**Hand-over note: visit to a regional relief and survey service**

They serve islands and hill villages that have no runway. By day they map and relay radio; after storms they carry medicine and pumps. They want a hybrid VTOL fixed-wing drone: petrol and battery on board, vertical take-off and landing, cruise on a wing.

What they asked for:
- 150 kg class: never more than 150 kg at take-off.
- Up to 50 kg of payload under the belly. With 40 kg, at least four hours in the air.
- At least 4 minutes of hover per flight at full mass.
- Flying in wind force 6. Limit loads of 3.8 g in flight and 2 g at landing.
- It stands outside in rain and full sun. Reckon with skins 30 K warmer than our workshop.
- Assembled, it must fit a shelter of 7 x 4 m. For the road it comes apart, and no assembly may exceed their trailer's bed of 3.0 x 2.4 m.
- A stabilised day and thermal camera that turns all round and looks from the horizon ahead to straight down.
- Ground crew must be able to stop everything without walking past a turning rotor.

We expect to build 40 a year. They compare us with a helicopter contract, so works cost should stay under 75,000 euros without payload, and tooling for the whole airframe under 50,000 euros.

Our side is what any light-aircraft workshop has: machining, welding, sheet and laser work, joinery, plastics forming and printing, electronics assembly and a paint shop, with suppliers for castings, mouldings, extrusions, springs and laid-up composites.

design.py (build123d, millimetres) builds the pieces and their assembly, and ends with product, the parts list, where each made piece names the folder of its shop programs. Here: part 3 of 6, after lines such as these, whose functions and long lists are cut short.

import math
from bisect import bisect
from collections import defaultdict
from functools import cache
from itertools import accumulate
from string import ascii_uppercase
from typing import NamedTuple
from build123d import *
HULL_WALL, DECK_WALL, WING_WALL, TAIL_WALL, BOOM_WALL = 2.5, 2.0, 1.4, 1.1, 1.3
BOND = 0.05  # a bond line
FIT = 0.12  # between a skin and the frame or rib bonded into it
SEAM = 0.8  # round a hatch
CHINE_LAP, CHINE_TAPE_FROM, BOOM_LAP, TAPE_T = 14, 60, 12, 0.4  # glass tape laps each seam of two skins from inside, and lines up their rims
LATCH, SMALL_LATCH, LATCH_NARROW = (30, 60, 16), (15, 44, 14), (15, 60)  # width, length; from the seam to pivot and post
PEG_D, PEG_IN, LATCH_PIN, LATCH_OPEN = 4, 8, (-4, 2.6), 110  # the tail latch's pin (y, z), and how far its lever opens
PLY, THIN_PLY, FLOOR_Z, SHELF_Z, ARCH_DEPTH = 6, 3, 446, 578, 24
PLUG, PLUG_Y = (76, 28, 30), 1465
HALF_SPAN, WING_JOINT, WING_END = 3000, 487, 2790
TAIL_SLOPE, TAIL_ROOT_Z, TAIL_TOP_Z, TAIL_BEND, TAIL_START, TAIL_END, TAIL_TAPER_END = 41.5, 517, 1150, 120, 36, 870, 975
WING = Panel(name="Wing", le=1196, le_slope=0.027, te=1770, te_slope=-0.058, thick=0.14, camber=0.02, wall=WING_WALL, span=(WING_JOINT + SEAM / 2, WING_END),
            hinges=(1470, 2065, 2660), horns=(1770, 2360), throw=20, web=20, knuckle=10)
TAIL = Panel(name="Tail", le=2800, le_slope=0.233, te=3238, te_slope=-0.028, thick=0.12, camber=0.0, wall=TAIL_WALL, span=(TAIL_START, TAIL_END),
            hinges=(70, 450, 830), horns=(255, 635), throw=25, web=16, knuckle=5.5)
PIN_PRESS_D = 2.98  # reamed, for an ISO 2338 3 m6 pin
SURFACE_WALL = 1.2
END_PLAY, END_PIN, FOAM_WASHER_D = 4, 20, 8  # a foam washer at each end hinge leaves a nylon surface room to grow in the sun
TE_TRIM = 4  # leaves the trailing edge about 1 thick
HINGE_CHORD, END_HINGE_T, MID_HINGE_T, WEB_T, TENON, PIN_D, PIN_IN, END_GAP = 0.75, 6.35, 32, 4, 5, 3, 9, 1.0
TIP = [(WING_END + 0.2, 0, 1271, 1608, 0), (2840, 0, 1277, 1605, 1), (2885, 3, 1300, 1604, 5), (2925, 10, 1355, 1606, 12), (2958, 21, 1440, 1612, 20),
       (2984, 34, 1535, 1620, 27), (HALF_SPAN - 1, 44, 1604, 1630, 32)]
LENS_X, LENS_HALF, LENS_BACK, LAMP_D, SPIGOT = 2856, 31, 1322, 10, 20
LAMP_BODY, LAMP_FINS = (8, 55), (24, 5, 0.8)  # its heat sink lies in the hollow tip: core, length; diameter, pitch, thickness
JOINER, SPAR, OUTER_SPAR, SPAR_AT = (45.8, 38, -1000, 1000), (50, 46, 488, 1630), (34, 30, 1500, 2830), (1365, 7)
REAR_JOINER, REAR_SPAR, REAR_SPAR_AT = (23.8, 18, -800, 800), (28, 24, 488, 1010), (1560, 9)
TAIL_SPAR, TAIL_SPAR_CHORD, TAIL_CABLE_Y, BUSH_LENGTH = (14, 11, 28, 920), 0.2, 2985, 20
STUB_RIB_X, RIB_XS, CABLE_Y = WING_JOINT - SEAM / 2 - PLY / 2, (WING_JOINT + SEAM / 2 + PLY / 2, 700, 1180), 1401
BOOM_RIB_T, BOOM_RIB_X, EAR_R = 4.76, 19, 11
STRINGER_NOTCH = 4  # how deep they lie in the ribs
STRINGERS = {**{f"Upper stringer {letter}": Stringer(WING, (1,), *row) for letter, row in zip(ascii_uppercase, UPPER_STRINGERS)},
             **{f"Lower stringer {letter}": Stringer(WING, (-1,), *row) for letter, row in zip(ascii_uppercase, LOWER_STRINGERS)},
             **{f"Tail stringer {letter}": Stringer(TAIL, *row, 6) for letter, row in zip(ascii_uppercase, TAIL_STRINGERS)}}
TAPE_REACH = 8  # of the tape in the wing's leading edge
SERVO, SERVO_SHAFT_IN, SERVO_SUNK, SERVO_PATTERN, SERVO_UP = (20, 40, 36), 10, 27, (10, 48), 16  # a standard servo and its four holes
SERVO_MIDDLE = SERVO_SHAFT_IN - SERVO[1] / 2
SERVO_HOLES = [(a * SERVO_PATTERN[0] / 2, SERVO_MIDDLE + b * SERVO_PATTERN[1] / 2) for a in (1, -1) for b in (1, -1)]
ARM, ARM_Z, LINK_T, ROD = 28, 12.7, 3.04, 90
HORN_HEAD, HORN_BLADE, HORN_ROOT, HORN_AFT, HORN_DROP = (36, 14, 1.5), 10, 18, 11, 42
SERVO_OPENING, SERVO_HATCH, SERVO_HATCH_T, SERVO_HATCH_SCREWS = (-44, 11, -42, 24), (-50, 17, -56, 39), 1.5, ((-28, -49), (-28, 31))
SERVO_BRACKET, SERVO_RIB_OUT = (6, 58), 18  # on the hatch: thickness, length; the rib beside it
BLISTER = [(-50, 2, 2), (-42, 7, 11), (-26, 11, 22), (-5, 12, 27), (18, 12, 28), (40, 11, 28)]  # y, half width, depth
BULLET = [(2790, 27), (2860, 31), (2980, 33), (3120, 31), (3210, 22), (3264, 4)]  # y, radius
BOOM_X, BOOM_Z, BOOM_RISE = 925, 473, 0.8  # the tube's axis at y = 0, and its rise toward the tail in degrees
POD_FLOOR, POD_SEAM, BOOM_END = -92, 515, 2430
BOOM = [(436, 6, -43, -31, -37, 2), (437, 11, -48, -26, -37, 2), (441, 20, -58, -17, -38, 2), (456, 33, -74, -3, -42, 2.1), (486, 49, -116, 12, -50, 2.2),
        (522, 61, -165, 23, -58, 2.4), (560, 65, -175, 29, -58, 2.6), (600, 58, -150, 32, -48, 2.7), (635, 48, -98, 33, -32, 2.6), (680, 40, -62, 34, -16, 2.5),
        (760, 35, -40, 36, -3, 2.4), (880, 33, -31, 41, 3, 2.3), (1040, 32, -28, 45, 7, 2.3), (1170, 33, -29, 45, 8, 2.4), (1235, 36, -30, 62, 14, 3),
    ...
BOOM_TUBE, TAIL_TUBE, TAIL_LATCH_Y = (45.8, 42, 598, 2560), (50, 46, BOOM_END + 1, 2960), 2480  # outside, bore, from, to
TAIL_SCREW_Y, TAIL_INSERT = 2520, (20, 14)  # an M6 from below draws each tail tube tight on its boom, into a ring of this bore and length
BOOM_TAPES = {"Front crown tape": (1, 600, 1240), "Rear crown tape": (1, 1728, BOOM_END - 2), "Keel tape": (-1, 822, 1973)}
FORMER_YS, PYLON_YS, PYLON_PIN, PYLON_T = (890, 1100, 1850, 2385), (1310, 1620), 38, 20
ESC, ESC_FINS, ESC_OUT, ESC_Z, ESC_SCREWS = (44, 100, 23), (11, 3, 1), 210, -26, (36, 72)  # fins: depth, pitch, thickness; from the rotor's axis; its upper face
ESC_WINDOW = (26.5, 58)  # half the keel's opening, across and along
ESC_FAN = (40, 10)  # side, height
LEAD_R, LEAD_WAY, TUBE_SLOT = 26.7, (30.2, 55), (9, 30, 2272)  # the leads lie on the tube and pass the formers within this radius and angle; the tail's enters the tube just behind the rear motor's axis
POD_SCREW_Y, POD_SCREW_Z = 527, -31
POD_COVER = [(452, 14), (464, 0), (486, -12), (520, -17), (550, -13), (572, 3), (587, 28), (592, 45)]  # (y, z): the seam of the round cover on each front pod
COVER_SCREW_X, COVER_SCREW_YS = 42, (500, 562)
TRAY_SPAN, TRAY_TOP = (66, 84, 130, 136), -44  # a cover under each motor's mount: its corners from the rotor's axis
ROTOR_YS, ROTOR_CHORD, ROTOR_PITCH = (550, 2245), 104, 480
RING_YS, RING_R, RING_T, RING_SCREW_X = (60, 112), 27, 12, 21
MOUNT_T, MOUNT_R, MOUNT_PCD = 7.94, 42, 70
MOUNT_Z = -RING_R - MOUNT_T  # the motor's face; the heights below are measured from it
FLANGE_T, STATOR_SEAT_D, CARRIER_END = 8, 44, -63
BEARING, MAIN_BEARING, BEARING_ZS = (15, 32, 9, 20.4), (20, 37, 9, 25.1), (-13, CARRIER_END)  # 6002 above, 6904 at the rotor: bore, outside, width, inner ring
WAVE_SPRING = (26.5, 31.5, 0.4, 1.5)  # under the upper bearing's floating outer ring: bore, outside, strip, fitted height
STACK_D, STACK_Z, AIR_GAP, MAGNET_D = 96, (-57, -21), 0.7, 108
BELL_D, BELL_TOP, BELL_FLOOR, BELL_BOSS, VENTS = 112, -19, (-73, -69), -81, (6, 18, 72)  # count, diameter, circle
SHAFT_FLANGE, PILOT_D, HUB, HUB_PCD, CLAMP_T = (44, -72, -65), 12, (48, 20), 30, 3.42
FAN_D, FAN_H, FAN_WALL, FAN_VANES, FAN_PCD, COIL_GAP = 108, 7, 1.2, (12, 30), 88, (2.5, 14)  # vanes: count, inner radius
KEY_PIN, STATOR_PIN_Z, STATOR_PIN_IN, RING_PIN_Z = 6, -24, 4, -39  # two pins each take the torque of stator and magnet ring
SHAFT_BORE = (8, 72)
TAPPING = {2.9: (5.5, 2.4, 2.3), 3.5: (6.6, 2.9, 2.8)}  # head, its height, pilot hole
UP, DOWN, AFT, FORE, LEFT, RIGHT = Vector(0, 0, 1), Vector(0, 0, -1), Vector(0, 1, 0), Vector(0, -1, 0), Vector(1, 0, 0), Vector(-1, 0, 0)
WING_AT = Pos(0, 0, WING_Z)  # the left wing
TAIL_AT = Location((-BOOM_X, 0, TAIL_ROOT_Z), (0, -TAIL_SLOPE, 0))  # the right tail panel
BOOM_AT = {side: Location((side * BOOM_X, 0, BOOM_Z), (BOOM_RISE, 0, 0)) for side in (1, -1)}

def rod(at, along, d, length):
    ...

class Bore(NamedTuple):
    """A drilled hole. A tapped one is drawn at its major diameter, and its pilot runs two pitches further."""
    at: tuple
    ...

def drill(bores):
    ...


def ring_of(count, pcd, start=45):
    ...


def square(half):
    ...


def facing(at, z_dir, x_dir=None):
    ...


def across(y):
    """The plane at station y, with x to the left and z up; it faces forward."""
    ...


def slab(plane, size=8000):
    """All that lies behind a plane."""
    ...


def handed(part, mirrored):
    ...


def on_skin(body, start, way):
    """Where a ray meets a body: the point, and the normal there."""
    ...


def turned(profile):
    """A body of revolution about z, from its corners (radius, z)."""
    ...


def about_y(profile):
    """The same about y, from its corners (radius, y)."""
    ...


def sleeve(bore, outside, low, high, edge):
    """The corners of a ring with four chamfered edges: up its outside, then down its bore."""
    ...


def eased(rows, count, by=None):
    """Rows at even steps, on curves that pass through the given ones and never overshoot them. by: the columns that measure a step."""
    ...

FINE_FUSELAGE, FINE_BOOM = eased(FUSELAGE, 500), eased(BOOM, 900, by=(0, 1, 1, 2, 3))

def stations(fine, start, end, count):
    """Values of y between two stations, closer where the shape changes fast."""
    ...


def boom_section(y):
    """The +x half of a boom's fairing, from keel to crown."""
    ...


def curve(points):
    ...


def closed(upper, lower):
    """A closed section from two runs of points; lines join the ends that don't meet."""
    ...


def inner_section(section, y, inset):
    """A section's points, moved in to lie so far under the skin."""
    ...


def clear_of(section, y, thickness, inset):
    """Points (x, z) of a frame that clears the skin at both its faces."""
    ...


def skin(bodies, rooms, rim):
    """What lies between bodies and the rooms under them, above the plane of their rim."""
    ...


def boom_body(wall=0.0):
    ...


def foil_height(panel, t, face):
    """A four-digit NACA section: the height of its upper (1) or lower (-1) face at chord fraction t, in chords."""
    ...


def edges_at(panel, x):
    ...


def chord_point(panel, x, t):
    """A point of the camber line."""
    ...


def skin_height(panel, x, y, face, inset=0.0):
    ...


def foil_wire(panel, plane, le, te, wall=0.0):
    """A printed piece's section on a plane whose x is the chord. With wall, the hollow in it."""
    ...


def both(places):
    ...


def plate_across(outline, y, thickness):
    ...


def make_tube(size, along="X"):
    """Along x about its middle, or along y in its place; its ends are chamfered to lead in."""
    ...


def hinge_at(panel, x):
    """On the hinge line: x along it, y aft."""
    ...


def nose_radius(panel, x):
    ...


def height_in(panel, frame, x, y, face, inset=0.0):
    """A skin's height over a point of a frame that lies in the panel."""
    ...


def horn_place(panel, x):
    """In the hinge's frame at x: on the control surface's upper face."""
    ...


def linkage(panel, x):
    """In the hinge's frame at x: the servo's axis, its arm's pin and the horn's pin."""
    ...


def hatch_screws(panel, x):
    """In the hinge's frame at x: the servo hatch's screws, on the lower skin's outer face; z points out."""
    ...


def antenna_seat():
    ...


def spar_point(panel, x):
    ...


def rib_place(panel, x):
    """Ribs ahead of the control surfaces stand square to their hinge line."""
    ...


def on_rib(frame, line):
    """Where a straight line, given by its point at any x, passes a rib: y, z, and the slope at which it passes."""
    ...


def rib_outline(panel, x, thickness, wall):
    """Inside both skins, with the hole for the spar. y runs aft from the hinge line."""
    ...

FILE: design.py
def ear_points():
    """In the left wing's frame: the boom's two bolts."""
    return [(WING_AT.inverse() * BOOM_AT[1] * Pos(0, y, PYLON_PIN)).position for y in PYLON_YS]


def cable_line(panel, x):
    """The servo and light cables run behind the spar."""
    return Vector(x, CABLE_Y, SPAR_AT[1]) if panel is WING else Vector(x, TAIL_CABLE_Y, 0)


def servo_rib_x(x):
    return x + SERVO_RIB_OUT


def stringer_line(name, x):
    """A stringer's place in plan, at a station."""
    s = STRINGERS[name]
    return Vector(x, s.at if s.panel is WING else chord_point(s.panel, x, s.at).Y, 0)


def stringer_place(name, face):
    """On its line at x = 0, with y along it; for its second face it is turned over."""
    way, up = stringer_line(name, 1) - stringer_line(name, 0), UP * (face * STRINGERS[name].faces[0])
    return facing(stringer_line(name, 0), up, way.cross(up))


def stringer_edge(name, face, x):
    """The height at which a stringer meets its skin."""
    panel, y = STRINGERS[name].panel, stringer_line(name, x).Y
    return face * min(face * skin_height(panel, x, y + e * THIN_PLY / 2, face, panel.wall + FIT) for e in (1, -1))


def stringer_ribs(name):
    """The ribs that a stringer crosses: station, thickness."""
    s = STRINGERS[name]
    first, last = (RIBS[f"{s.panel.name} rib {end}"][1] if isinstance(end, str) else end for end in (s.start, s.end))
    ribs = [(x, PLY) for of, x in RIBS.values() if of is s.panel] + [(x, BOOM_RIB_T) for x in BOOM_RIBS.values() if s.panel is WING]
    return sorted(rib for rib in ribs if first <= rib[0] <= last)


def rib_crossing(name, x):
    """Where a stringer passes the rib of station x: the true station, y on the rib, and the slope between the two."""
    frame = rib_place(STRINGERS[name].panel, x)
    y, z, slope = on_rib(frame, lambda at: stringer_line(name, at))
    return (frame * Pos(0, y, z)).position.X, y, slope


@cache
def make_stringer(name):
    """y runs along it. It is half-lapped into the ribs, and so sets their stations and their angle on the spar."""
    s, run = STRINGERS[name], (stringer_line(name, 1) - stringer_line(name, 0)).length
    face, ribs = s.faces[0], [(*rib_crossing(name, x), thickness) for x, thickness in stringer_ribs(name)]
    start, end = ribs[0][0] - PLY / 2 + 0.5, ribs[-1][0] + PLY / 2 - 0.5 if isinstance(s.end, str) else s.end
    xs = [start + (end - start) * k / 8 for k in range(9)]
    with BuildPart() as stringer:
        with BuildSketch(Plane.YZ):
            add(Face(closed(*([(x * run, stringer_edge(name, face, x) - face * depth) for x in xs] for depth in (0, s.depth)))))
            for x, _, slope, thickness in ribs:
                with Locations((x * run, stringer_edge(name, face, x) - face * (STRINGER_NOTCH - 0.1 + 10))):
                    Rectangle(thickness * math.hypot(1, slope) + THIN_PLY * slope + 0.3, 20, mode=Mode.SUBTRACT)
        extrude(amount=THIN_PLY / 2, both=True)
    return stringer.part

@cache
def make_nose_tape(panel, mirrored=False):
    """Wet-laid in the lower skin, it laps the seam of the leading edge."""
    def section(x):
        le, te = edges_at(panel, x)
        reach, gap = (TAPE_REACH / (te - le), BOND) if panel is WING else (0.02 + 1 / (te - le), FIT)
        nose = [Vector(x, le + (te - le) * t, (te - le) * foil_height(panel, t, 1 if k > 0 else -1)) for k in range(-5, 6) for t in [reach * (k / 4) ** 2]]
        under = lambda depth: [p + (b - a).normalized().cross(LEFT) * depth for a, p, b in zip(nose, nose[1:], nose[2:])]
        return closed(under(panel.wall + gap), under(panel.wall + gap + TAPE_T))

    with BuildPart() as tape:
        add(Solid.make_loft([section(panel.span[0] + 1 + SPIGOT * (panel is TAIL)), section(panel.span[1] - SPIGOT - 1)], ruled=True))
    return handed(tape.part, mirrored)


@cache
def make_rib(panel, x, thickness=PLY):
    frame = rib_place(panel, x)
    spot = lambda y, z=SPAR_AT[1]: on_rib(frame, lambda at: Vector(at, y, z))[:2]
    with BuildPart() as rib:
        with BuildSketch(Plane.YZ):
            add(rib_outline(panel, x, thickness, DECK_WALL if panel is WING and x < WING_JOINT else panel.wall))
            if thickness == BOOM_RIB_T:
                for ear in ear_points():
                    y, z = spot(ear.Y, ear.Z)
                    with Locations((y, z)):
                        Circle(EAR_R)
                        Polygon((-EAR_R, 0), (EAR_R, 0), (2 * EAR_R, -z - 4), (-2 * EAR_R, -z - 4), align=None)
                        Circle(4.2, mode=Mode.SUBTRACT)
            if panel is WING and x < REAR_SPAR[3]:
                with Locations(spot(*REAR_SPAR_AT)):
                    Circle((REAR_JOINER if x < WING_JOINT else REAR_SPAR)[0] / 2 + 0.1, mode=Mode.SUBTRACT)
                with Locations(spot(PLUG_Y, 9)):
                    if x <= RIB_XS[0]:
                        RectangleRounded(PLUG[0] + 0.3, PLUG[1] + 0.3, 5, mode=Mode.SUBTRACT)
                    else:
                        SlotOverall(140, 32, mode=Mode.SUBTRACT)
            elif panel is WING or x < TAIL.hinges[1]:
                with Locations(on_rib(frame, lambda at: cable_line(panel, at))[:2]):
                    Circle(5.5, mode=Mode.SUBTRACT)
            if panel is WING:
                le = edges_at(WING, x)[0]
                with Locations(spot((le + SPAR_AT[0] - 12) / 2, 4)):
                    SlotOverall((SPAR_AT[0] - le) * 0.48, 18 if x > SPAR[3] else 26, mode=Mode.SUBTRACT)
            for name, stringer in STRINGERS.items():
                if stringer.panel is panel and (x, thickness) in stringer_ribs(name):
                    station, y, slope = rib_crossing(name, x)
                    with Locations([(y, stringer_edge(name, face, station) - frame.position.Z - face * (STRINGER_NOTCH - 5)) for face in stringer.faces]):
                        Rectangle(THIN_PLY * math.hypot(1, slope) + thickness * slope + 0.3, 10, mode=Mode.SUBTRACT)
        extrude(amount=thickness / 2, both=True)
    return rib.part


def end_rib_xs(panel):
    clear = END_HINGE_T / 2 + END_GAP + PLY / 2 + 0.3
    return panel.hinges[0] - clear, panel.hinges[-1] + clear


# name: panel, station
RIBS = {"Stub rib": (WING, STUB_RIB_X),
        **{f"Wing rib {letter}": (WING, x) for letter, x in zip("ABCDEFGHI", sorted([*RIB_XS, *end_rib_xs(WING), SPAR[3] - 12, WING.hinges[1] - 24, *map(servo_rib_x, WING.horns)]))},
        **{f"Tail rib {letter}": (TAIL, x) for letter, x in zip("ABCDE", sorted([*end_rib_xs(TAIL), TAIL.hinges[1] - 24, *map(servo_rib_x, TAIL.horns)]))}}
BOOM_RIBS = {"Inner boom rib": BOOM_X - BOOM_RIB_X, "Outer boom rib": BOOM_X + BOOM_RIB_X}


def hinge_offset(panel, x):
    """How far along the hinge line a station lies from the middle hinge."""
    return Plane(hinge_at(panel, panel.hinges[1])).to_local_coords(hinge_at(panel, x).position).X


def web_place(panel):
    return hinge_at(panel, panel.hinges[1]) * facing((0, -panel.web - WEB_T / 2, 0), UP, FORE)


@cache
def make_web(panel):
    """The strip that closes a panel ahead of its control surfaces; y runs along the span."""
    frame, (first, _, last) = hinge_at(panel, panel.hinges[1]), [hinge_offset(panel, x) for x in panel.hinges]
    slant = (panel.web + WEB_T / 2) * Plane(frame).y_dir.X / Plane(frame).x_dir.X
    xs = [first + slant - 4 + (last - first + 8) * k / 4 for k in range(5)]
    edge = lambda face: [(x, height_in(panel, frame, x, -panel.web, face, panel.wall + FIT)) for x in xs]
    with BuildPart() as web:
        with BuildSketch(Plane.YZ):
            Polygon(*edge(-1), *edge(1)[::-1], align=None)
            for x, wide in ((first - 3, END_HINGE_T + 6), (0, MID_HINGE_T), (last + 3, END_HINGE_T + 6)):
                with Locations((x, 0)):
                    Rectangle(wide + 0.2, TENON + 0.2, mode=Mode.SUBTRACT)
        extrude(amount=WEB_T / 2, both=True)
    return web.part


def hinge_size(panel, middle):
    return (round(nose_radius(panel, panel.hinges[1]) - 0.3, 1), MID_HINGE_T) if middle else (panel.knuckle, END_HINGE_T)


@cache
def make_hinge(panel, middle):
    """A knuckle with a shoulder on the web, and a tenon bonded through it."""
    (r, thickness), web = hinge_size(panel, middle), panel.web
    neck = max(0.6 * r, TENON / 2 + 2)
    with BuildPart() as hinge:
        with BuildSketch(Plane.YZ):
            Circle(r)
            Rectangle(web - BOND, 2 * neck, align=(Align.MAX, Align.CENTER))
            Rectangle(web + WEB_T + 3, TENON, align=(Align.MAX, Align.CENTER))
            Circle((PIN_D + 2 * BOND if middle else PIN_PRESS_D) / 2, mode=Mode.SUBTRACT)
        extrude(amount=thickness / 2, both=True)
    return hinge.part


def surface_section(panel, x, wall=0.0):
    """A control surface: a round nose about the hinge, and the panel's faces behind it."""
    hinge, te, r = chord_point(panel, x, HINGE_CHORD), edges_at(panel, x)[1], nose_radius(panel, x)
    end = te - ((2 * wall + 1) / (2.2 * panel.thick) if wall else TE_TRIM)

    def side(face):
        middle = (hinge.Y + end) / 2
        lift = lambda y: Vector(x, y, skin_height(panel, x, y, face, wall))
        return [hinge + UP * face * (r - wall), lift(middle), lift(end)]

    upper, lower = side(1), side(-1)
    return Wire([Edge.make_three_point_arc(*upper), Edge.make_line(upper[-1], lower[-1]), Edge.make_three_point_arc(*lower[::-1]),
                 Edge.make_three_point_arc(lower[0], hinge + FORE * (r - wall), upper[0])])


@cache
def make_surface(panel, outer, mirrored=False):
    """An aileron or ruddervator: hollow, and solid at its hinges and its horn."""
    (first, middle, last), reach = panel.hinges, END_HINGE_T / 2 + END_GAP - END_PLAY
    start, end = (middle + END_GAP, last + reach) if outer else (first - reach, middle - END_GAP)
    horn, between = panel.horns[outer], lambda a, b, wall=0.0: Solid.make_loft([surface_section(panel, x, wall) for x in (a, b)], ruled=True)
    pin_reach = lambda is_middle: MID_HINGE_T / 2 + PIN_IN + 1.2 if is_middle else END_PIN - END_HINGE_T / 2 + END_PLAY
    solid_at = lambda is_middle: pin_reach(is_middle) + 3
    with BuildPart() as surface:
        add(between(start, end))
        add([between(start + solid_at(outer), horn - 6, SURFACE_WALL), between(horn + 6, end - solid_at(not outer), SURFACE_WALL)], mode=Mode.SUBTRACT)
        for x in (middle, last if outer else first):
            r, thickness = hinge_size(panel, x == middle)
            with Locations(hinge_at(panel, x) * Pos(0, r + 1.5, 0)):
                Box(thickness + (0.8 if x == middle else 2 * END_PLAY), 60, 60, align=(Align.CENTER, Align.MAX, Align.CENTER), mode=Mode.SUBTRACT)
            axis = Plane(hinge_at(panel, x))
            add(rod(axis.origin - axis.x_dir * pin_reach(x == middle), axis.x_dir, PIN_D + 0.25, 2 * pin_reach(x == middle)), mode=Mode.SUBTRACT)
        with Locations(hinge_at(panel, horn) * horn_place(panel, horn) * Pos(0, (HORN_ROOT - HORN_BLADE) / 2, 0)):
            Box(LINK_T + 0.3, HORN_ROOT + 0.3, 120, mode=Mode.SUBTRACT)
        a, b = (chord_point(panel, x, 0.852) for x in (start - 2, end + 2))
        add(rod(a, b - a, 4.2, (b - a).length), mode=Mode.SUBTRACT)  # lets the powder out
    return handed(surface.part, mirrored)


@cache
def make_horn():
    """A plate that is bonded through the control surface."""
    half = HORN_BLADE / 2
    with BuildPart() as horn:
        with BuildSketch(Plane.YZ):
            Polygon((-half, 0), (-half, -HORN_DROP), (half, -HORN_DROP), (HORN_ROOT - half, 12 - HORN_DROP), (HORN_ROOT - half, 0), align=None)
            with Locations((0, -HORN_DROP)):
                Circle(half)
                Circle(PIN_D / 2 + 0.1, mode=Mode.SUBTRACT)
        extrude(amount=LINK_T / 2, both=True)
    return horn.part


@cache
def make_horn_cap():
    with BuildPart() as cap:
        with BuildSketch():
            RectangleRounded(*HORN_HEAD[:2], 2)
        extrude(amount=HORN_HEAD[2])
    return cap.part


@cache
def make_servo():
    """Its flange lies on z = 0, and its shaft stands on the z axis."""
    wide, long, high = SERVO
    with BuildPart() as case:
        with BuildSketch(Plane.XY.offset(-SERVO_SUNK)):
            with Locations((0, SERVO_MIDDLE)):
                RectangleRounded(wide, long, 1.5)
        extrude(amount=high - 1)
        with BuildSketch():
            with Locations((0, SERVO_MIDDLE)):
                RectangleRounded(wide - 2, SERVO_PATTERN[1] + 7, 2)
            with Locations(SERVO_HOLES):
                Circle(1.6, mode=Mode.SUBTRACT)
        extrude(amount=3)
        add(rod((0, 0, 7), UP, 13, 2.5))
        add(rod((0, 0, 3), UP, 6.1, 8), mode=Mode.SUBTRACT)
    return case.part


def lever(shaft_d, shaft_length):
    """An arm along y, on a shaft that points to -z."""
    with BuildPart() as arm:
        with BuildSketch():
            Circle(6)
            Polygon((5.5, 0), (4, ARM), (-4, ARM), (-5.5, 0), align=None)
            with Locations((0, ARM)):
                Circle(4)
                Circle(PIN_D / 2 + 0.05, mode=Mode.SUBTRACT)
        extrude(amount=LINK_T / 2, both=True)
        add([rod((0, 0, 0), DOWN, shaft_d, shaft_length), rod((0, 0, 0), DOWN, 10, ARM_Z - 9.6)])
    return arm.part


@cache
def make_servo_arm():
    return lever(6, ARM_Z - 3.1)


@cache
def make_pushrod():
    """An M3 rod with a clevis at each end; its pins lie along x."""
    with BuildPart() as link:
        add(rod((0, 12, 0), AFT, 3, ROD - 24))
        with BuildSketch(Plane.YZ):
            with Locations((6, 0), (ROD - 6, 0)):
                SlotCenterToCenter(12, 7)
            with Locations((0, 0), (ROD, 0)):
                Circle(PIN_D / 2, mode=Mode.SUBTRACT)
        extrude(amount=4, both=True)
        with Locations((0, 0, 0), (0, ROD, 0)):
            Box(LINK_T + 0.3, 20, 10, mode=Mode.SUBTRACT)
    return link.part


@cache
def make_servo_hatch(panel, x, mirrored=False):
    """A plate on the lower skin that comes off with its servo, which is screwed to a fork on it. Its blister is open to the rear for the arm and pushrod; in the hinge's frame at x."""
    frame, axis, (x0, x1, y0, y1) = hinge_at(panel, x), linkage(panel, x)[0], SERVO_HATCH
    face = lambda u, inset: [(u, y, height_in(panel, frame, u, y, -1, inset)) for y in (axis.Y + y0 + (y1 - y0) * k / 6 for k in range(7))]

    def section(y, half, depth, over=0.0):
        y += axis.Y
        z = height_in(panel, frame, 0, y, -1, -FIT - SERVO_HATCH_T / 2)
        arc = [(half * math.cos(a), y, z - depth * math.sin(a) ** 0.8) for a in (k * math.pi / 8 for k in range(8))] + [(-half, y, z)]
        if not over:
            return closed([arc[0], arc[-1]], arc)
        hem = [arc[-1], (-half, y, z + over), (half, y, z + over), arc[0]]
        return Wire([curve(arc), *(Edge.make_line(a, b) for a, b in zip(hem, hem[1:]))])

    hollow = [(y, half - 2.2, depth - 2.2) for y, half, depth in BLISTER[1:]]
    hollow[-1] = (hollow[-1][0] + 2, *hollow[-1][1:])
    seats = [Plane(at) for at in hatch_screws(panel, x)]
    with BuildPart() as hatch:
        add(Solid.make_loft([closed(face(u, -FIT), face(u, -FIT - SERVO_HATCH_T)) for u in (x0, (x0 + x1) / 2, x1)]))
        add([Solid.make_loft([section(*row) for row in eased(BLISTER, 9)]), *(rod(seat.origin + seat.z_dir, seat.z_dir, 8, HATCH_SEAT - 1) for seat in seats)])
        add(Solid.make_loft([section(*row, 3) for row in eased(hollow, 8)]), mode=Mode.SUBTRACT)
        with BuildSketch(Plane.YZ.offset(-ARM_Z)):
            ys = [axis.Y + SERVO_MIDDLE + SERVO_BRACKET[1] * (k / 4 - 0.5) for k in range(5)]
            foot = [(y, height_in(panel, frame, -ARM_Z, y, -1, -FIT - SERVO_HATCH_T / 2)) for y in ys]
            Polygon(*foot, (ys[-1], axis.Z + SERVO[0] / 2 - 1), (ys[0], axis.Z + SERVO[0] / 2 - 1), align=None)
            with Locations((axis.Y, axis.Z)):
                with Locations((SERVO_MIDDLE, 0)):
                    Rectangle(SERVO[1] + 0.4, SERVO[0] + 0.4, mode=Mode.SUBTRACT)
                with Locations([(y, z) for z, y in SERVO_HOLES]):
                    Circle(TAPPING[2.9][2] / 2, mode=Mode.SUBTRACT)
        extrude(amount=-SERVO_BRACKET[0])
        drill([Bore(seat.origin - seat.z_dir, seat.z_dir, 3.2, 4) for seat in seats])
    return handed(hatch.part, mirrored)


HATCH_SEAT = 2.2  # from the skin to the heads of the screws


@cache
def make_hatch_block():
    """Bonded inside the skin, for a servo hatch's screw."""
    with BuildPart() as block:
        with BuildSketch():
            RectangleRounded(26, 12, 3)
            Circle(TAPPING[2.9][2] / 2, mode=Mode.SUBTRACT)
        extrude(amount=-PLY)
    return block.part


BUSH = sleeve(OUTER_SPAR[0] + 2 * BOND, SPAR[1] - 2 * BOND, 0, BUSH_LENGTH, 0.5)


@cache
def make_spar_bush():
    return turned(BUSH)


def spigot(panel, start, end):
    """What fills a panel's skins between two stations."""
    def section(x):
        le, te = edges_at(panel, x)
        first, last = le + 0.02 * (te - le) + 2, te - (2 * panel.wall + 6) / (2.2 * panel.thick)
        ys = [first + (last - first) * (k / 14) ** 1.7 for k in range(15)]
        return closed(*([(x, y, skin_height(panel, x, y, face, panel.wall + FIT)) for y in ys] for face in (1, -1)))

    return Solid.make_loft([section(start), section(end)], ruled=True)


def chord_plane(x, z=0.0, roll=0.0):
    return Plane((x, 0, z), AFT, LEFT.rotate(Axis.Y, -roll))


def panel_loft(panel, start, end, wall=0.0):
    return Solid.make_loft([foil_wire(panel, chord_plane(x), *edges_at(panel, x), wall) for x in (start, end)], ruled=True)


def tip_body():
    return Solid.make_loft([foil_wire(WING, chord_plane(x, z, roll), le, te) for x, z, le, te, roll in eased(TIP, 16)])


def lens_seat(grow=0.0):
    half, back = LENS_HALF + grow, LENS_BACK + grow
    with BuildPart() as seat:
        with BuildSketch():
            side = [(half, back - 80), (half, back - 30), (half - 6, back - 12), (half - 17, back)]
            Polygon(*((LENS_X + x, y) for x, y in side), *((LENS_X - x, y) for x, y in side[::-1]), align=None)
        extrude(amount=60, both=True)
    return seat.part


LAMP_AT = Vector(LENS_X, LENS_BACK, 5)


@cache
def make_wing_tip(mirrored=False):
    """Hollow, with a spigot for the skins, a socket for the spar and a seat for the lens."""
    rows = [(WING_END - SPIGOT - 2, 0, *edges_at(WING, WING_END), 0), *TIP[1:4]]
    hollow = Solid.make_loft([foil_wire(WING, chord_plane(x, z, roll), le, te, 4.6 - 0.33 * k) for k, (x, z, le, te, roll) in enumerate(eased(rows, 8))])
    socket = Solid.make_box(OUTER_SPAR[3] + 4 - WING_END + 30, OUTER_SPAR[0] + 6, 100, Plane((WING_END - 30, SPAR_AT[0] - OUTER_SPAR[0] / 2 - 3, -50)))
    with BuildPart() as tip:
        add([tip_body(), spigot(WING, WING_END - SPIGOT, WING_END + 1)])
        add(hollow - socket - lens_seat(3), mode=Mode.SUBTRACT)
        add(lens_seat(0.2), mode=Mode.SUBTRACT)
        drill([Bore((OUTER_SPAR[3] + 0.5, *SPAR_AT), RIGHT, OUTER_SPAR[0] + 0.3, 80), Bore(LAMP_AT, AFT, LAMP_FINS[0] + 1, 8)])
    return handed(tip.part, mirrored)


@cache
def make_lens(mirrored=False):
    """Its origin is the lamp's seat."""
    with BuildPart() as lens:
        add(Pos(-LAMP_AT) * (tip_body() & lens_seat()))
        add(about_y([(0, 0), (LAMP_D / 2 + 0.1, 0), (LAMP_D / 2 + 0.1, -10), (1, -15), (0, -15)]), mode=Mode.SUBTRACT)
    return handed(lens.part, mirrored)


@cache
def make_lamp():
    """Its head stands on z = 0, in the lens; its finned body hangs behind."""
    (core, length), (d, pitch, thick) = LAMP_BODY, LAMP_FINS
    with BuildPart() as lamp:
        add(turned([(0, -length), (core / 2, -length), (core / 2, 0), (LAMP_D / 2, 0), (LAMP_D / 2, 7), (3, 10), (0, 10)]))
        with Locations([(0, 0, z) for z in range(-length, 0, pitch)]):
            Cylinder(d / 2, thick, align=(Align.CENTER, Align.CENTER, Align.MIN))
    return lamp.part


ANTENNA_FOOT = (40, 14, 44)  # foot, top, height


@cache
def make_antenna_foot():
    """A cone on the wing, with a low ridge that runs back toward the boom; its origin lies on the skin."""
    seat, (foot, top, high) = antenna_seat(), ANTENNA_FOOT
    over = lambda y: skin_height(WING, BOOM_X, seat.Y + y, 1) - seat.Z + 0.23
    ridge = [Wire([Edge.make_ellipse(half, rise + 2, Plane((0, y, over(y) - 2), LEFT, FORE))]) for y, half, rise in ((0, 17, 10.5), (60, 17, 9), (120, 15, 7), (180, 12, 4.5), (236, 7, 2))]
    ys = [-30 + 28 * k for k in range(11)]
    with BuildPart() as base:
        with Locations((0, 0, -4)):
            Cone(foot / 2 + 1, top / 2, high + 4, align=(Align.CENTER, Align.CENTER, Align.MIN))
        add(Solid.make_loft(ridge))
        with BuildSketch(Plane.YZ):
            add(Face(closed([(y, over(y)) for y in ys], [(ys[0], -80), (ys[-1], -80)])))
        extrude(amount=40, both=True, mode=Mode.SUBTRACT)
        drill([Bore((0, 0, high), DOWN, 6.5, high + 4)])
    return base.part


def tail_spar_place():
    return facing(spar_point(TAIL, 0), UP, spar_point(TAIL, 100) - spar_point(TAIL, 0))


def tail_spar_socket():
    axis = Plane(tail_spar_place())
    return rod(axis.origin + axis.x_dir * (TAIL_SPAR[2] - 0.3), axis.x_dir, TAIL_SPAR[0] + 0.3, TAIL_SPAR[3] - TAIL_SPAR[2] + 0.6)


@cache
def make_tail_root(mirrored=False):
    """A bullet on the boom's axis, with a socket for the tail tube and a stub for the panel; in the right panel's frame."""
    boom = TAIL_AT.inverse() * BOOM_AT[-1]
    def bullet(rows):
        with BuildPart() as body:
            with BuildSketch():
                add(Face(closed([(r, y) for y, r in eased(rows, 12)], [(0, rows[0][0]), (0, rows[-1][0])])))
            revolve(axis=Axis.Y)
        return boom * Rot(0, 180, 0) * body.part

    spar = spar_point(TAIL, TAIL_START + 10)
    with BuildPart() as root:
        add([bullet(BULLET), panel_loft(TAIL, 8, TAIL_START - 0.1), spigot(TAIL, TAIL_START - 1, TAIL_START + SPIGOT)])
        add(panel_loft(TAIL, TAIL_START - 0.6, TAIL_START + SPIGOT + 1, 3.6) - Solid.make_box(80, 26, 80, Plane((0, spar.Y - 13, -40))), mode=Mode.SUBTRACT)
        add(bullet([(TAIL_TUBE[3] + 6, 30), *((y, r - 2.4) for y, r in BULLET[2:-1]), (BULLET[-1][0] - 24, 11)]), mode=Mode.SUBTRACT)
        add([boom * rod((0, BULLET[0][0] - 1, 0), AFT, TAIL_TUBE[0] + 0.3, TAIL_TUBE[3] - BULLET[0][0] + 1.2), boom * rod((0, TAIL_TUBE[3], 0), AFT, 42, 10)], mode=Mode.SUBTRACT)
        add([tail_spar_socket(), rod((0, TAIL_CABLE_Y, 0), LEFT, 14, TAIL_START + 2)], mode=Mode.SUBTRACT)
    return handed(root.part, mirrored)


def bridge_section(run, wall=0.0):
    """At a distance along the tail, from the right root up and over the flat top to the left."""
    slope = math.radians(TAIL_SLOPE)
    corner = (TAIL_TOP_Z - TAIL_ROOT_Z) / math.sin(slope)
    bend_start, bend = corner - TAIL_BEND * math.tan(slope / 2), TAIL_BEND * slope
    flat = BOOM_X - corner * math.cos(slope) - TAIL_BEND * math.tan(slope / 2)
    middle = bend_start + bend + flat
    if run is None:
        return middle
    s = min(run, 2 * middle - run)
    roll = slope - min(max(s - bend_start, 0), bend) / TAIL_BEND
    straight = min(s - bend_start, 0)
    x = -flat - TAIL_BEND * math.sin(roll) + straight * math.cos(slope) + max(s - bend_start - bend, 0)
    z = TAIL_TOP_Z - TAIL_BEND * (1 - math.cos(roll)) + straight * math.sin(slope)
    side = 1 if run <= middle else -1
    easing = min(max(s - bend_start, 0), 2 * (TAIL_TAPER_END - bend_start))
    station = min(s, bend_start) + easing - easing ** 2 / (4 * (TAIL_TAPER_END - bend_start))
    return foil_wire(TAIL, chord_plane(side * x, z, side * math.degrees(roll)), *edges_at(TAIL, station), wall)


@cache
def make_tail_bridge():
    """The flat top with both bends, hollow between the sockets for the spars."""
    middle = bridge_section(None)
    along = lambda start, count, wall=0.0: Solid.make_loft([bridge_section(start + 2 * (middle - start) * k / count, wall) for k in range(count + 1)])
    twice = lambda solid: [TAIL_AT * solid, (TAIL_AT * solid).mirror(Plane.YZ)]
    with BuildPart() as bridge:
        add([along(TAIL_END + 0.1, 34), *twice(spigot(TAIL, TAIL_END - SPIGOT, TAIL_END + 1))])
        add(along(TAIL_SPAR[3] - 6, 30, 2), mode=Mode.SUBTRACT)
        add([*twice(tail_spar_socket()), *twice(rod((TAIL_END - SPIGOT - 1, chord_point(TAIL, TAIL_END, 0.45).Y, 0), LEFT, 10, 72))], mode=Mode.SUBTRACT)
    return bridge.part


# ================================================================ booms; each is drawn about its tube's axis
def wing_cut():
    """Seen from the side, (y, z): what the wing takes out of the pylon."""
    to_boom = BOOM_AT[1].inverse() * WING_AT
    le, te = edges_at(WING, BOOM_X)
    ys = [le + 8 + (te - le - 12) * (k / 12) ** 1.5 for k in range(13)]
    under = [tuple((to_boom * Pos(BOOM_X, y, skin_height(WING, BOOM_X, y, -1, -0.9))).position)[1:] for y in ys]
    with BuildSketch() as outline:
        with BuildLine():
            Spline(under)
            Polyline(under[-1], (under[-1][0] + 20, under[-1][1] + 10), (under[-1][0] + 20, 170), (under[0][0] - 8, 170), (under[0][0] - 8, under[0][1] + 20), under[0])
        make_face()
    return outline.sketch


def controller_window(rotor_y):
    """Seen from the side, (y, z): the keel's opening round a motor controller."""
    half, reach = ESC_WINDOW
    ys = [inboard(rotor_y, ESC_OUT) + reach * k / 2 for k in range(-2, 3)]
    rim = [(y, on_skin(boom_body(), (half, y, -200), UP)[0].Z) for y in ys]
    with BuildSketch() as outline:
        Polygon((ys[0], POD_FLOOR), (ys[-1], POD_FLOOR), *rim[::-1], align=None)
        fillet(outline.vertices().filter_by(lambda v: v.Y > POD_FLOOR + 1 and abs(v.X - ys[2]) > reach - 1), 6)
    return outline.sketch


def cover_outline(grow):
    """Seen from the side, (y, z): all that lies over the seam of a front pod's cover."""
    middle = (Vector(POD_COVER[0]) + Vector(POD_COVER[-1])) / 2
    seam = [Vector(p) + (Vector(p) - middle).normalized() * grow for p in POD_COVER]
    with BuildSketch() as outline:
        with BuildLine():
            Spline(seam)
            Polyline(seam[-1], (seam[-1].X, 80), (seam[0].X, 80), seam[0])
        make_face()
    return outline.sketch


def shell_cuts():
    return [wing_cut(), cover_outline(SEAM / 2), *(outline for y in ROTOR_YS for outline in (tray_outline(y, SEAM / 2), controller_window(y)))]


@cache
def pod_screw():
    """On the +x side of the front pod."""
    point, normal = on_skin(boom_body(), (120, POD_SCREW_Y, POD_SCREW_Z), RIGHT)
    return facing(point + normal * 0.05, normal)


@cache
def cover_screws():
    return both(facing(point + normal * 0.05, normal) for point, normal in (on_skin(boom_body(), (COVER_SCREW_X, y, 100), DOWN) for y in COVER_SCREW_YS))


def boom_holes():
    screw = Plane(pod_screw())
    return [*(Bore((45, y, PYLON_PIN), RIGHT, 16, 14) for y in PYLON_YS), Bore(screw.origin + screw.z_dir, -screw.z_dir, 3.2, 5)]


@cache
def make_boom_shell(mirrored=False):
    """Half a boom's fairing, with both pods and the pylon."""
    with BuildPart() as shell:
        add(skin([boom_body()], [boom_body(BOOM_WALL)], Plane.YZ))
        with Locations((0, POD_SEAM + SEAM / 2, POD_FLOOR)):
            Box(200, BOOM_END - POD_SEAM - SEAM / 2, 300, align=(Align.CENTER, Align.MIN, Align.MIN), mode=Mode.INTERSECT)
        with BuildSketch(Plane.YZ):
            add(shell_cuts())
        extrude(amount=80, both=True, mode=Mode.SUBTRACT)
        drill(boom_holes())
    return handed(shell.part, mirrored)


def pod_body(start, end, count, inset=0.0):
    """A length of the boom's fairing, both halves in one."""
    halves = [inner_section(boom_section, y, inset) if inset else boom_section(y) for y in stations(FINE_BOOM, start, end, count)]
    halves = [[Vector(p.X * (0 < k < len(half) - 1), p.Y, p.Z) for k, p in enumerate(half)] for half in halves]
    return Solid.make_loft([closed(half, [Vector(-p.X, p.Y, p.Z) for p in half]) for half in halves])


def inboard(rotor_y, distance):
    """A station so far from a rotor toward the wing."""
    return rotor_y + distance * (1 if rotor_y == ROTOR_YS[0] else -1)


def tray_outline(rotor_y, grow):
    """Seen from the side, (y, z)."""
    corners = [(inboard(rotor_y, y), z) for y, z in zip(TRAY_SPAN, (POD_FLOOR - 12, TRAY_TOP, TRAY_TOP, POD_FLOOR - 12))]
    with BuildSketch() as outline:
        Polygon(*(corners if rotor_y != ROTOR_YS[0] else corners[::-1]), align=None)
        offset(amount=grow, kind=Kind.INTERSECTION)
        fillet(outline.vertices().group_by(Axis.Y)[-1], 8 + grow)
    return outline.sketch


TRAY_SEAT = MOUNT_Z - 9


@cache
def make_pod_tray(rotor_y):
    """One screw holds it to the motor's plate; with it off, the motor comes straight down."""
    start, end = sorted(inboard(rotor_y, y) for y in (TRAY_SPAN[0] - 6, TRAY_SPAN[-1] + 6))
    post = (0, inboard(rotor_y, RING_YS[1]), MOUNT_Z)
    with BuildPart() as tray:
        add(pod_body(start, end, 10))
        add(pod_body(start - 2, end + 2, 10, BOOM_WALL), mode=Mode.SUBTRACT)
        with BuildSketch(Plane.YZ):
            add(tray_outline(rotor_y, -SEAM / 2))
        extrude(amount=80, both=True, mode=Mode.INTERSECT)
        add(slab(Plane.XY.offset(POD_FLOOR)), mode=Mode.SUBTRACT)
        with BuildSketch():  # inlets for the air that the rotor draws down through the motor
            with Locations((0, inboard(rotor_y, RING_YS[1] - 4))):
                with GridLocations(30, 0, 2, 1):
                    SlotOverall(26, 10, rotation=90)
        extrude(amount=POD_FLOOR - 1, mode=Mode.SUBTRACT)
        add(rod(post, DOWN, 13, 60) & pod_body(start, end, 10, BOOM_WALL / 2))
        drill([Bore(post, DOWN, 4.3, 12), Bore((*post[:2], TRAY_SEAT), DOWN, 7.8, 60)])
    return tray.part


@cache
def make_pod_nose():
    """The front pod's cap, with a lip that is screwed inside the shells, and two rails on it for the round cover."""
    screws, tops = [Plane(at) for at in both([pod_screw()])], [Plane(at) for at in cover_screws()]
    lip_end, lip_floor = POD_SCREW_Y + 9, POD_SCREW_Z - 14
    first, last = COVER_SCREW_YS[0] - 6, COVER_SCREW_YS[1] + 6
    with BuildPart() as rails:
        with Locations([(side * COVER_SCREW_X, first, POD_SCREW_Z) for side in (1, -1)]):
            Box(8, last - first, 80, align=(Align.CENTER, Align.MIN, Align.MIN))
        add(pod_body(first - 4, last + 4, 8, BOOM_WALL + 3.5), mode=Mode.SUBTRACT)
        add([rod(s.origin, -s.z_dir, 7, 8) for s in tops])
        add(pod_body(first - 2, last + 2, 8, BOOM_WALL + 1.5 * FIT), mode=Mode.INTERSECT)
    with BuildPart() as nose:
        add(pod_body(BOOM[0][0], POD_SEAM - SEAM / 2, 14))
        with BuildSketch(Plane.YZ):
            add(cover_outline(SEAM / 2))
        extrude(amount=80, both=True, mode=Mode.SUBTRACT)
        add(pod_body(POD_SEAM - 6, lip_end, 4, BOOM_WALL + FIT) - slab(Plane.XY.offset(lip_floor)))
        add(pod_body(BOOM[0][0] + 7, POD_SEAM + 1, 12, 1.6) - (slab(across(POD_SEAM - 5)) - slab(Plane.XY.offset(lip_floor))), mode=Mode.SUBTRACT)
        add(pod_body(POD_SEAM - 8, lip_end + 1, 4, BOOM_WALL + 3), mode=Mode.SUBTRACT)
        add([rails.part, *(rod(s.origin - s.z_dir * 3.5, -s.z_dir, 8, 6) for s in screws)])
        add(slab(Plane.XY.offset(POD_FLOOR)), mode=Mode.SUBTRACT)
        drill([Bore(s.origin, -s.z_dir, TAPPING[2.9][2], 11) for s in screws + tops])
    return nose.part


@cache
def make_pod_cover():
    """Over the front motor; four screws hold it to the cap's rails."""
    start, end = POD_COVER[0][0], POD_COVER[-1][0]
    with BuildPart() as cover:
        add(pod_body(start, end + 6, 14))
        add(pod_body(start - 1, end + 8, 14, BOOM_WALL), mode=Mode.SUBTRACT)
        with BuildSketch(Plane.YZ):
            add(cover_outline(-SEAM / 2))
        extrude(amount=80, both=True, mode=Mode.INTERSECT)
        drill([Bore(s.origin + s.z_dir, -s.z_dir, 3.2, 5) for s in map(Plane, cover_screws())])
    return cover.part


def round_tube(angle, y, r=LEAD_R):
    """A point beside a boom's tube, so many degrees from its top toward +x."""
    return Vector(r * math.sin(math.radians(angle)), y, r * math.cos(math.radians(angle)))


def seam_run(y, end, inset, lap=BOOM_LAP):
    """Points (x, z) across the crown (1) or keel (-1) of a boom's fairing, so far under its outer face."""
    half = curve(inner_section(boom_section, y, inset)[::-end])
    side = [half @ (lap * k / 3 / half.length) for k in range(4)]
    return [(-p.X, p.Z) for p in side[:0:-1]] + [(0, side[0].Z)] + [(p.X, p.Z) for p in side[1:]]


@cache
def make_boom_tape(name):
    """A cured strip in the formers' notches, on which both halves of the fairing close."""
    end, first, last = BOOM_TAPES[name]
    section = lambda y: Wire.make_polygon([(x, y, z) for x, z in seam_run(y, end, BOOM_WALL + FIT) + seam_run(y, end, BOOM_WALL + FIT + TAPE_T)[::-1]])
    with BuildPart() as tape:
        add(Solid.make_loft([section(y) for y in stations(FINE_BOOM, first, last, (last - first) // 20)]))
    return tape.part


def tapes_at(y):
    return [name for name, (_, first, last) in BOOM_TAPES.items() if first < y < last]


@cache
def make_former(y):
    half = clear_of(boom_section, y, WEB_T, BOOM_WALL + FIT)
    half = [(0, half[0][1]), *half[1:-1], (0, half[-1][1])]
    with BuildSketch() as outline:
        add(Face(closed(half, [(-x, z) for x, z in half])))
        Circle(BOOM_TUBE[0] / 2 + 0.1, mode=Mode.SUBTRACT)
        for end in (BOOM_TAPES[name][0] for name in tapes_at(y)):
            faces = [seam_run(at, end, BOOM_WALL + 2 * FIT + TAPE_T, BOOM_LAP + 0.6) for at in (y, y + WEB_T)]
            floor = min(faces, key=lambda run: end * run[3][1])
            add(Face(Wire.make_polygon([*floor, (floor[-1][0], end * 100), (floor[0][0], end * 100)])), mode=Mode.SUBTRACT)
        if y < ROTOR_YS[1]:
            with BuildSketch(mode=Mode.SUBTRACT):  # the way for the leads
                Polygon((0, 0), *(tuple(round_tube(angle, 0, 80))[::2] for angle in (LEAD_WAY[1], 0, -LEAD_WAY[1])), align=None)
                Circle(LEAD_WAY[0], mode=Mode.INTERSECT)
    return plate_across(outline.sketch, y, WEB_T)


def latch_pegs(end):
    """On both sides of a tail tube: for the latches' pins (1), or their saddles' pegs (-1)."""
    return [Bore((side * TAIL_TUBE[0] / 2, TAIL_LATCH_Y + end * (LATCH[1] / 2 - PEG_IN), 0), (-side, 0, 0), PEG_D + 0.2, 6) for side in (1, -1)]


def collar_stations():
    return [(y, "Pylon block") for y in PYLON_YS] + [(inboard(y, v), "Motor ring") for y in ROTOR_YS for v in RING_YS]


COLLAR_DOWEL = Bore((RING_R + 1, 0, 0), RIGHT, PIN_D + 2 * BOND, 10)  # on the tube's neutral axis; it sets a collar's station and angle

TAIL_SCREW_HOLE = Bore((0, TAIL_SCREW_Y, 0), DOWN, 6.1, TAIL_TUBE[0])
INSERT_RING = sleeve(TAIL_INSERT[0], BOOM_TUBE[1] - 2 * BOND, 0, TAIL_INSERT[1], 0.5)
INSERT_THREAD = Bore((BOOM_TUBE[1] / 2, 0, TAIL_INSERT[1] / 2), RIGHT, 6, (BOOM_TUBE[1] - TAIL_INSERT[0]) / 2 + 1, True)


@cache
def make_tail_insert():
    """Bonded in the boom's tube; the tail's cable passes through it."""
    with BuildPart() as insert:
        add(turned(INSERT_RING))
        drill([INSERT_THREAD])
    return insert.part


@cache
def make_insert_bush():
    """It keeps the tail's cable off the insert's edges and the screw's tip."""
    r, long = TAIL_INSERT[0] / 2 - BOND, TAIL_INSERT[1]
    return turned([(r - 1, -1), (r, -1), (r, long), (r + 2, long), (r + 2, long + 1), (r - 1, long + 1)])


@cache
def make_boom_tube():
    """Carbon tube, bought with its holes: for the collars' dowels, and the tail's cable, latches and screw."""
    with BuildPart() as tube:
        add(make_tube(BOOM_TUBE, "Y"))
        with BuildSketch():
            with Locations((0, TUBE_SLOT[2])):
                SlotOverall(TUBE_SLOT[1], TUBE_SLOT[0], rotation=90)
        extrude(amount=30, mode=Mode.SUBTRACT)
        drill([*latch_pegs(1), TAIL_SCREW_HOLE, *(COLLAR_DOWEL._replace(at=Vector(COLLAR_DOWEL.at) + AFT * y) for y, _ in collar_stations())])
    return tube.part


@cache
def make_tail_tube():
    with BuildPart() as tube:
        add(make_tube(TAIL_TUBE, "Y"))
        drill([*latch_pegs(1), *latch_pegs(-1), TAIL_SCREW_HOLE])
    return tube.part


@cache
def make_tail_plug(socket):
    """A round, keyed blind-mate pair about the end of the boom's tube."""
    if socket:
        r = BOOM_TUBE[1] / 2 - 0.05
        return turned([(0, -22), (r, -22), (r, 0), (10.1, 0), (10.1, -12), (0, -12)]) - Solid.make_box(3, 3.4, 12, Plane((8.6, -1.7, -12)))
    r = TAIL_TUBE[1] / 2 - 0.05
    return turned([(0, -11), (9.5, -11), (10, -10), (10, 1), (r, 1), (r, 15), (0, 15)]) + Solid.make_box(3, 3, 10, Plane((8.3, -1.5, -9)))


def collar(top_half, top, thickness):
    """A ring for the boom's tube, squared off on one side; it is bonded on."""
    with BuildPart() as ring:
        with BuildSketch(Plane.XZ) as section:
            Circle(RING_R)
            with Locations((0, top / 2)):
                Rectangle(2 * top_half, abs(top))
            if top_half < RING_R:
                fillet(section.vertices().filter_by_position(Axis.Y, 1, RING_R), 4.5)
            Circle(BOOM_TUBE[0] / 2 + 0.1, mode=Mode.SUBTRACT)
        extrude(amount=thickness / 2, both=True)
        chamfer(ring.edges().filter_by(lambda e: e.geom_type == GeomType.CIRCLE and 10 < e.radius < RING_R - 1), 0.4)
    return ring.part


PYLON_HALF = BOOM_RIB_X - BOOM_RIB_T / 2 - 0.1
PYLON_THREAD = Bore((PYLON_HALF, 0, PYLON_PIN), RIGHT, 8, 2 * PYLON_HALF, True)
RING_THREADS = [Bore((side * RING_SCREW_X, 0, -RING_R), UP, 4, 9, True) for side in (1, -1)]


@cache
def make_pylon_block():
    with BuildPart() as block:
        add(collar(PYLON_HALF, PYLON_PIN + 11, PYLON_T))
        drill([PYLON_THREAD, COLLAR_DOWEL])
    return block.part


@cache
def make_motor_ring():
    with BuildPart() as ring:
        add(collar(RING_R, -RING_R, RING_T))
        drill([*RING_THREADS, COLLAR_DOWEL])
    return ring.part


def controller_screws():
    return [(a * ESC_SCREWS[0] / 2, b * ESC_SCREWS[1] / 2) for a, b in square(1)]


@cache
def make_saddle():
    """Hangs a motor controller under the tube."""
    with BuildPart() as saddle:
        with BuildSketch(Plane.XZ):
            with Locations((0, ESC_Z)):
                Rectangle(ESC[0] - 1, 12, align=(Align.CENTER, Align.MIN))
            Circle(BOOM_TUBE[0] / 2 + 0.15, mode=Mode.SUBTRACT)
        extrude(amount=ESC_SCREWS[1] / 2 + 4, both=True)
        drill([Bore((x, y, ESC_Z), UP, TAPPING[2.9][2], 8) for x, y in controller_screws()])
    return saddle.part


@cache
def make_controller():
    """It hangs from z = 0; its fins run across the boom, and the two fans under them draw air in from both sides."""
    (wide, long, high), (depth, pitch, thick), (side, tall) = ESC, ESC_FINS, ESC_FAN
    with BuildPart() as case:
        Box(wide, long, high, align=(Align.CENTER, Align.CENTER, Align.MAX))
        with BuildSketch(Plane.XY.offset(-high)):
            with GridLocations(0, pitch, 1, long // pitch - 1):
                Rectangle(wide, pitch - thick)
        extrude(amount=depth, mode=Mode.SUBTRACT)
        with BuildSketch(Plane.XY.offset(-high)):
            with GridLocations(0, side, 1, 2):
                Rectangle(side, side)
                Circle(side / 2 - 1, mode=Mode.SUBTRACT)
                Circle(side / 5)
                with PolarLocations(side * 0.32, 7):
                    Rectangle(side * 0.27, 1.5)
        extrude(amount=-tall)
        drill([Bore((x, y, top), DOWN, d, high + tall) for x, y in controller_screws() for top, d in ((0, 3.2), (-3, 6.6))])
    return case.part


# ================================================================ lift drive inside; z = 0 is the motor's face, +y points along the boom to its rings
CARRIER_VENTS = (12, 62)  # air passes down through plate and carrier into the windings: diameter, circle
TRAY_THREAD = Bore((0, RING_YS[1], 0), UP, 4, MOUNT_T, True)


@cache
def make_motor_plate():
    with BuildPart() as plate:
        with BuildSketch():
            Circle(MOUNT_R)
            RectangleRounded(2 * RING_R + 2, RING_YS[1] + 10, 6, align=(Align.CENTER, Align.MIN))
            Circle(12, mode=Mode.SUBTRACT)
            with Locations(ring_of(4, MOUNT_PCD)):
                Circle(2.7, mode=Mode.SUBTRACT)
            with Locations([(side * RING_SCREW_X, y) for side in (1, -1) for y in RING_YS]):
                Circle(2.2, mode=Mode.SUBTRACT)
            with Locations((0, sum(RING_YS) / 2)):
                RectangleRounded(26, 28, 8, mode=Mode.SUBTRACT)
            with Locations(ring_of(4, CARRIER_VENTS[1], 180)[:3]):
                Circle(CARRIER_VENTS[0] / 2, mode=Mode.SUBTRACT)
        extrude(amount=MOUNT_T)
        drill([TRAY_THREAD])
    return plate.part


STATOR_SHOULDER = STACK_Z[1] + 2
CARRIER_HOLES = [*(Bore((x, y, 0), DOWN, 5, FLANGE_T, True) for x, y in ring_of(4, MOUNT_PCD)), *(Bore((x, y, 0), DOWN, CARRIER_VENTS[0], FLANGE_T + 1) for x, y in ring_of(4, CARRIER_VENTS[1], 0))]
# outside from the flange down, then the bore from below
CARRIER_OUT = [(MOUNT_R - 0.5, 0), (MOUNT_R, -0.5), (MOUNT_R, -FLANGE_T), (STATOR_SEAT_D / 2 + 2.5, -FLANGE_T), (STATOR_SEAT_D / 2 + 2.5, STATOR_SHOULDER),
               (STATOR_SEAT_D / 2 - 0.02, STATOR_SHOULDER), (STATOR_SEAT_D / 2 - 0.02, CARRIER_END + 0.5), (STATOR_SEAT_D / 2 - 0.52, CARRIER_END)]
SEAT_R, FLOAT_R, LAND_R = MAIN_BEARING[1] / 2 - 0.01, BEARING[1] / 2 + 0.01, WAVE_SPRING[0] / 2  # the seats are 37 N7 and 32 G7
SPRING_Z, MAIN_TOP = BEARING_ZS[0] - WAVE_SPRING[3], BEARING_ZS[1] + MAIN_BEARING[2]
CARRIER_IN = [(SEAT_R + 0.5, CARRIER_END), (SEAT_R, CARRIER_END + 0.5), (SEAT_R, MAIN_TOP), (SEAT_R - 1.5, MAIN_TOP), (SEAT_R - 1.5, STATOR_SHOULDER), (LAND_R, STATOR_SHOULDER),
              (LAND_R, SPRING_Z), (FLOAT_R, SPRING_Z), (FLOAT_R, -0.5), (FLOAT_R + 0.5, 0)]


STATOR_PINS = [Bore((side * STATOR_SEAT_D / 2, 0, STATOR_PIN_Z), (-side, 0, 0), PIN_D + 2 * BOND, STATOR_PIN_IN) for side in (1, -1)]
RING_PINS = [Bore((side * BELL_D / 2, 0, RING_PIN_Z), (-side, 0, 0), PIN_PRESS_D, KEY_PIN + 0.5) for side in (1, -1)]


@cache
def make_carrier():
    with BuildPart() as carrier:
        add(turned(CARRIER_OUT + CARRIER_IN))
        drill([*(Bore(b.at, b.along, b.d, FLANGE_T) for b in CARRIER_HOLES), *STATOR_PINS])
    return carrier.part


@cache
def make_wave_spring():
    """It pushes the upper bearing up with 100 N, and so preloads both; its waves are drawn as a cone"""
    bore, outside, strip, high = *WAVE_SPRING[:3], WAVE_SPRING[3] + 0.2
    return turned([(bore / 2, 0), (bore / 2 + 0.5, 0), (outside / 2, high - strip), (outside / 2, high), (outside / 2 - 0.5, high), (bore / 2, strip)])


@cache
def make_slug(size):
    """An index magnet, or its sensor."""
    return turned([(0, 0), (size[0] / 2, 0), (size[0] / 2, size[1]), (0, size[1])])


@cache
def make_stator():
    """24 wound teeth with air ways between them, Hall sensors, a temperature sensor and two keyways."""
    low, high = STACK_Z
    with BuildPart() as stator:
        with BuildSketch(Plane.XY.offset(low)):
            Circle(STACK_D / 2)
        extrude(amount=high - low)
        add(turned([(STATOR_SEAT_D / 2, low), (30, low), (31, low - 5), (43, low - 5), (45, low), (45, high), (43, high + 5), (31, high + 5), (30, high), (26, high),
                    (26, STATOR_SHOULDER), (STATOR_SEAT_D / 2, STATOR_SHOULDER)]))
        Hole(STATOR_SEAT_D / 2)
        chamfer(stator.edges().filter_by(lambda e: e.geom_type == GeomType.CIRCLE and e.radius < STATOR_SEAT_D / 2 + 0.1), 0.5)
        with BuildSketch():
            with PolarLocations(STACK_D / 2, 24):
                Rectangle(2 * COIL_GAP[1], COIL_GAP[0])
        extrude(amount=CARRIER_END, mode=Mode.SUBTRACT)
        with BuildSketch():
            Rectangle(STATOR_SEAT_D + 2 * (KEY_PIN - STATOR_PIN_IN) + 0.4, PIN_D + 2 * BOND)
        extrude(amount=STATOR_PIN_Z - PIN_D, mode=Mode.SUBTRACT)
    return stator.part


@cache
def make_magnet_ring():
    """28 magnets in a steel ring."""
    bore = STACK_D / 2 + AIR_GAP
    with BuildPart() as ring:
        add(turned(sleeve(2 * bore, MAGNET_D, *STACK_Z, 0.4)))
        with BuildSketch(Plane.XY.offset(STACK_Z[0])):
            with PolarLocations(bore, 28):
                Rectangle(6, 1.5)
        extrude(amount=STACK_Z[1] - STACK_Z[0], mode=Mode.SUBTRACT)
        drill([pin._replace(d=PIN_D + 2 * BOND) for pin in RING_PINS])
    return ring.part


BELL_OUT = [(BELL_D / 2 - 0.4, BELL_TOP), (BELL_D / 2, BELL_TOP - 0.4), (BELL_D / 2, BELL_FLOOR[0] + 6), (BELL_D / 2 - 6, BELL_FLOOR[0]), (HUB[0] / 2 + 2, BELL_FLOOR[0]),
            (HUB[0] / 2, BELL_FLOOR[0] - 2), (HUB[0] / 2, BELL_BOSS)]
BELL_IN = [(PILOT_D / 2, BELL_BOSS), (PILOT_D / 2, SHAFT_FLANGE[1] - 0.3), (PILOT_D / 2 + 0.3, SHAFT_FLANGE[1]), (SHAFT_FLANGE[0] / 2 + 0.5, SHAFT_FLANGE[1]), (SHAFT_FLANGE[0] / 2 + 0.5, BELL_FLOOR[1]),
           (MAGNET_D / 2 - 5.5, BELL_FLOOR[1]), (MAGNET_D / 2 - 1.5, BELL_FLOOR[1] + 4), (MAGNET_D / 2 - 1.5, STACK_Z[0]), (MAGNET_D / 2 + 0.04, STACK_Z[0]),
           (MAGNET_D / 2 + 0.04, BELL_TOP - 0.4), (MAGNET_D / 2 + 0.44, BELL_TOP)]
BELL_HOLES = [*(Bore((x, y, BELL_BOSS), UP, 5.3, 11) for x, y in ring_of(4, HUB_PCD)), *(Bore((x, y, BELL_FLOOR[0]), UP, VENTS[1], 6) for x, y in ring_of(VENTS[0], VENTS[2], 0))]


FAN_THREADS = [Bore((x, y, BELL_FLOOR[0]), UP, 3, BELL_FLOOR[1] - BELL_FLOOR[0], True) for x, y in ring_of(3, FAN_PCD, 30)]
FAN_SEAT = BELL_FLOOR[0] - 3.8  # under the heads of its screws


@cache
def make_bell():
    with BuildPart() as bell:
        add(turned(BELL_OUT + BELL_IN))
        drill([*BELL_HOLES, *FAN_THREADS, *RING_PINS])
    return bell.part


@cache
def make_motor_fan():
    """A shrouded wheel under the bell's vents, centred on its hub; straight vanes serve both hands."""
    (count, inner), low = FAN_VANES, BELL_FLOOR[0] - FAN_H
    with BuildPart() as fan:
        with BuildSketch(Plane.XY.offset(low)):
            Circle(FAN_D / 2)
            Circle(HUB[0] / 2 + 0.2, mode=Mode.SUBTRACT)
        extrude(amount=FAN_WALL)
        with BuildSketch(Plane.XY.offset(low)):
            with PolarLocations(inner, count, 180 / count):
                Rectangle(FAN_D / 2 - inner - 0.2, FAN_WALL, align=(Align.MIN, Align.CENTER))
            with Locations([hole.at[:2] for hole in FAN_THREADS]):
                Circle(4.3)
        extrude(amount=FAN_H)
        drill([Bore((*hole.at[:2], z), DOWN, d, FAN_H) for hole in FAN_THREADS for z, d in ((BELL_FLOOR[0], 3.3), (FAN_SEAT, 6))])
    return fan.part


SHAFT_TOP, PILOT_END = BEARING_ZS[0] + BEARING[2] - 0.5, BELL_BOSS - HUB[1] + 2  # the retainer always bears on the inner ring
JOURNAL_R, MAIN_R = BEARING[0] / 2 + 0.003, MAIN_BEARING[0] / 2 + 0.004  # k5; at the 20 mm journal a rigid rotor's 65 N m in transition are 83 MPa
SHAFT_UP = [(JOURNAL_R - 0.5, SHAFT_TOP), (JOURNAL_R, SHAFT_TOP - 0.5), (JOURNAL_R, BEARING_ZS[0]), (9, BEARING_ZS[0]), (9, MAIN_TOP + 5), (MAIN_R, MAIN_TOP + 1), (MAIN_R, CARRIER_END),
            (12, CARRIER_END), (12, SHAFT_FLANGE[2]), (SHAFT_FLANGE[0] / 2, SHAFT_FLANGE[2])]
SHAFT_DOWN = [(SHAFT_FLANGE[0] / 2, SHAFT_FLANGE[1]), (PILOT_D / 2 - 0.02, SHAFT_FLANGE[1]), (PILOT_D / 2 - 0.02, PILOT_END + 0.6), (PILOT_D / 2 - 0.62, PILOT_END)]
SHAFT_THREADS = [Bore((0, 0, SHAFT_TOP), DOWN, 6, 13, True), *(Bore((x, y, SHAFT_FLANGE[1]), UP, 5, SHAFT_FLANGE[2] - SHAFT_FLANGE[1], True) for x, y in ring_of(4, HUB_PCD))]
SHAFT_HOLLOW = Bore((0, 0, PILOT_END), UP, *SHAFT_BORE)
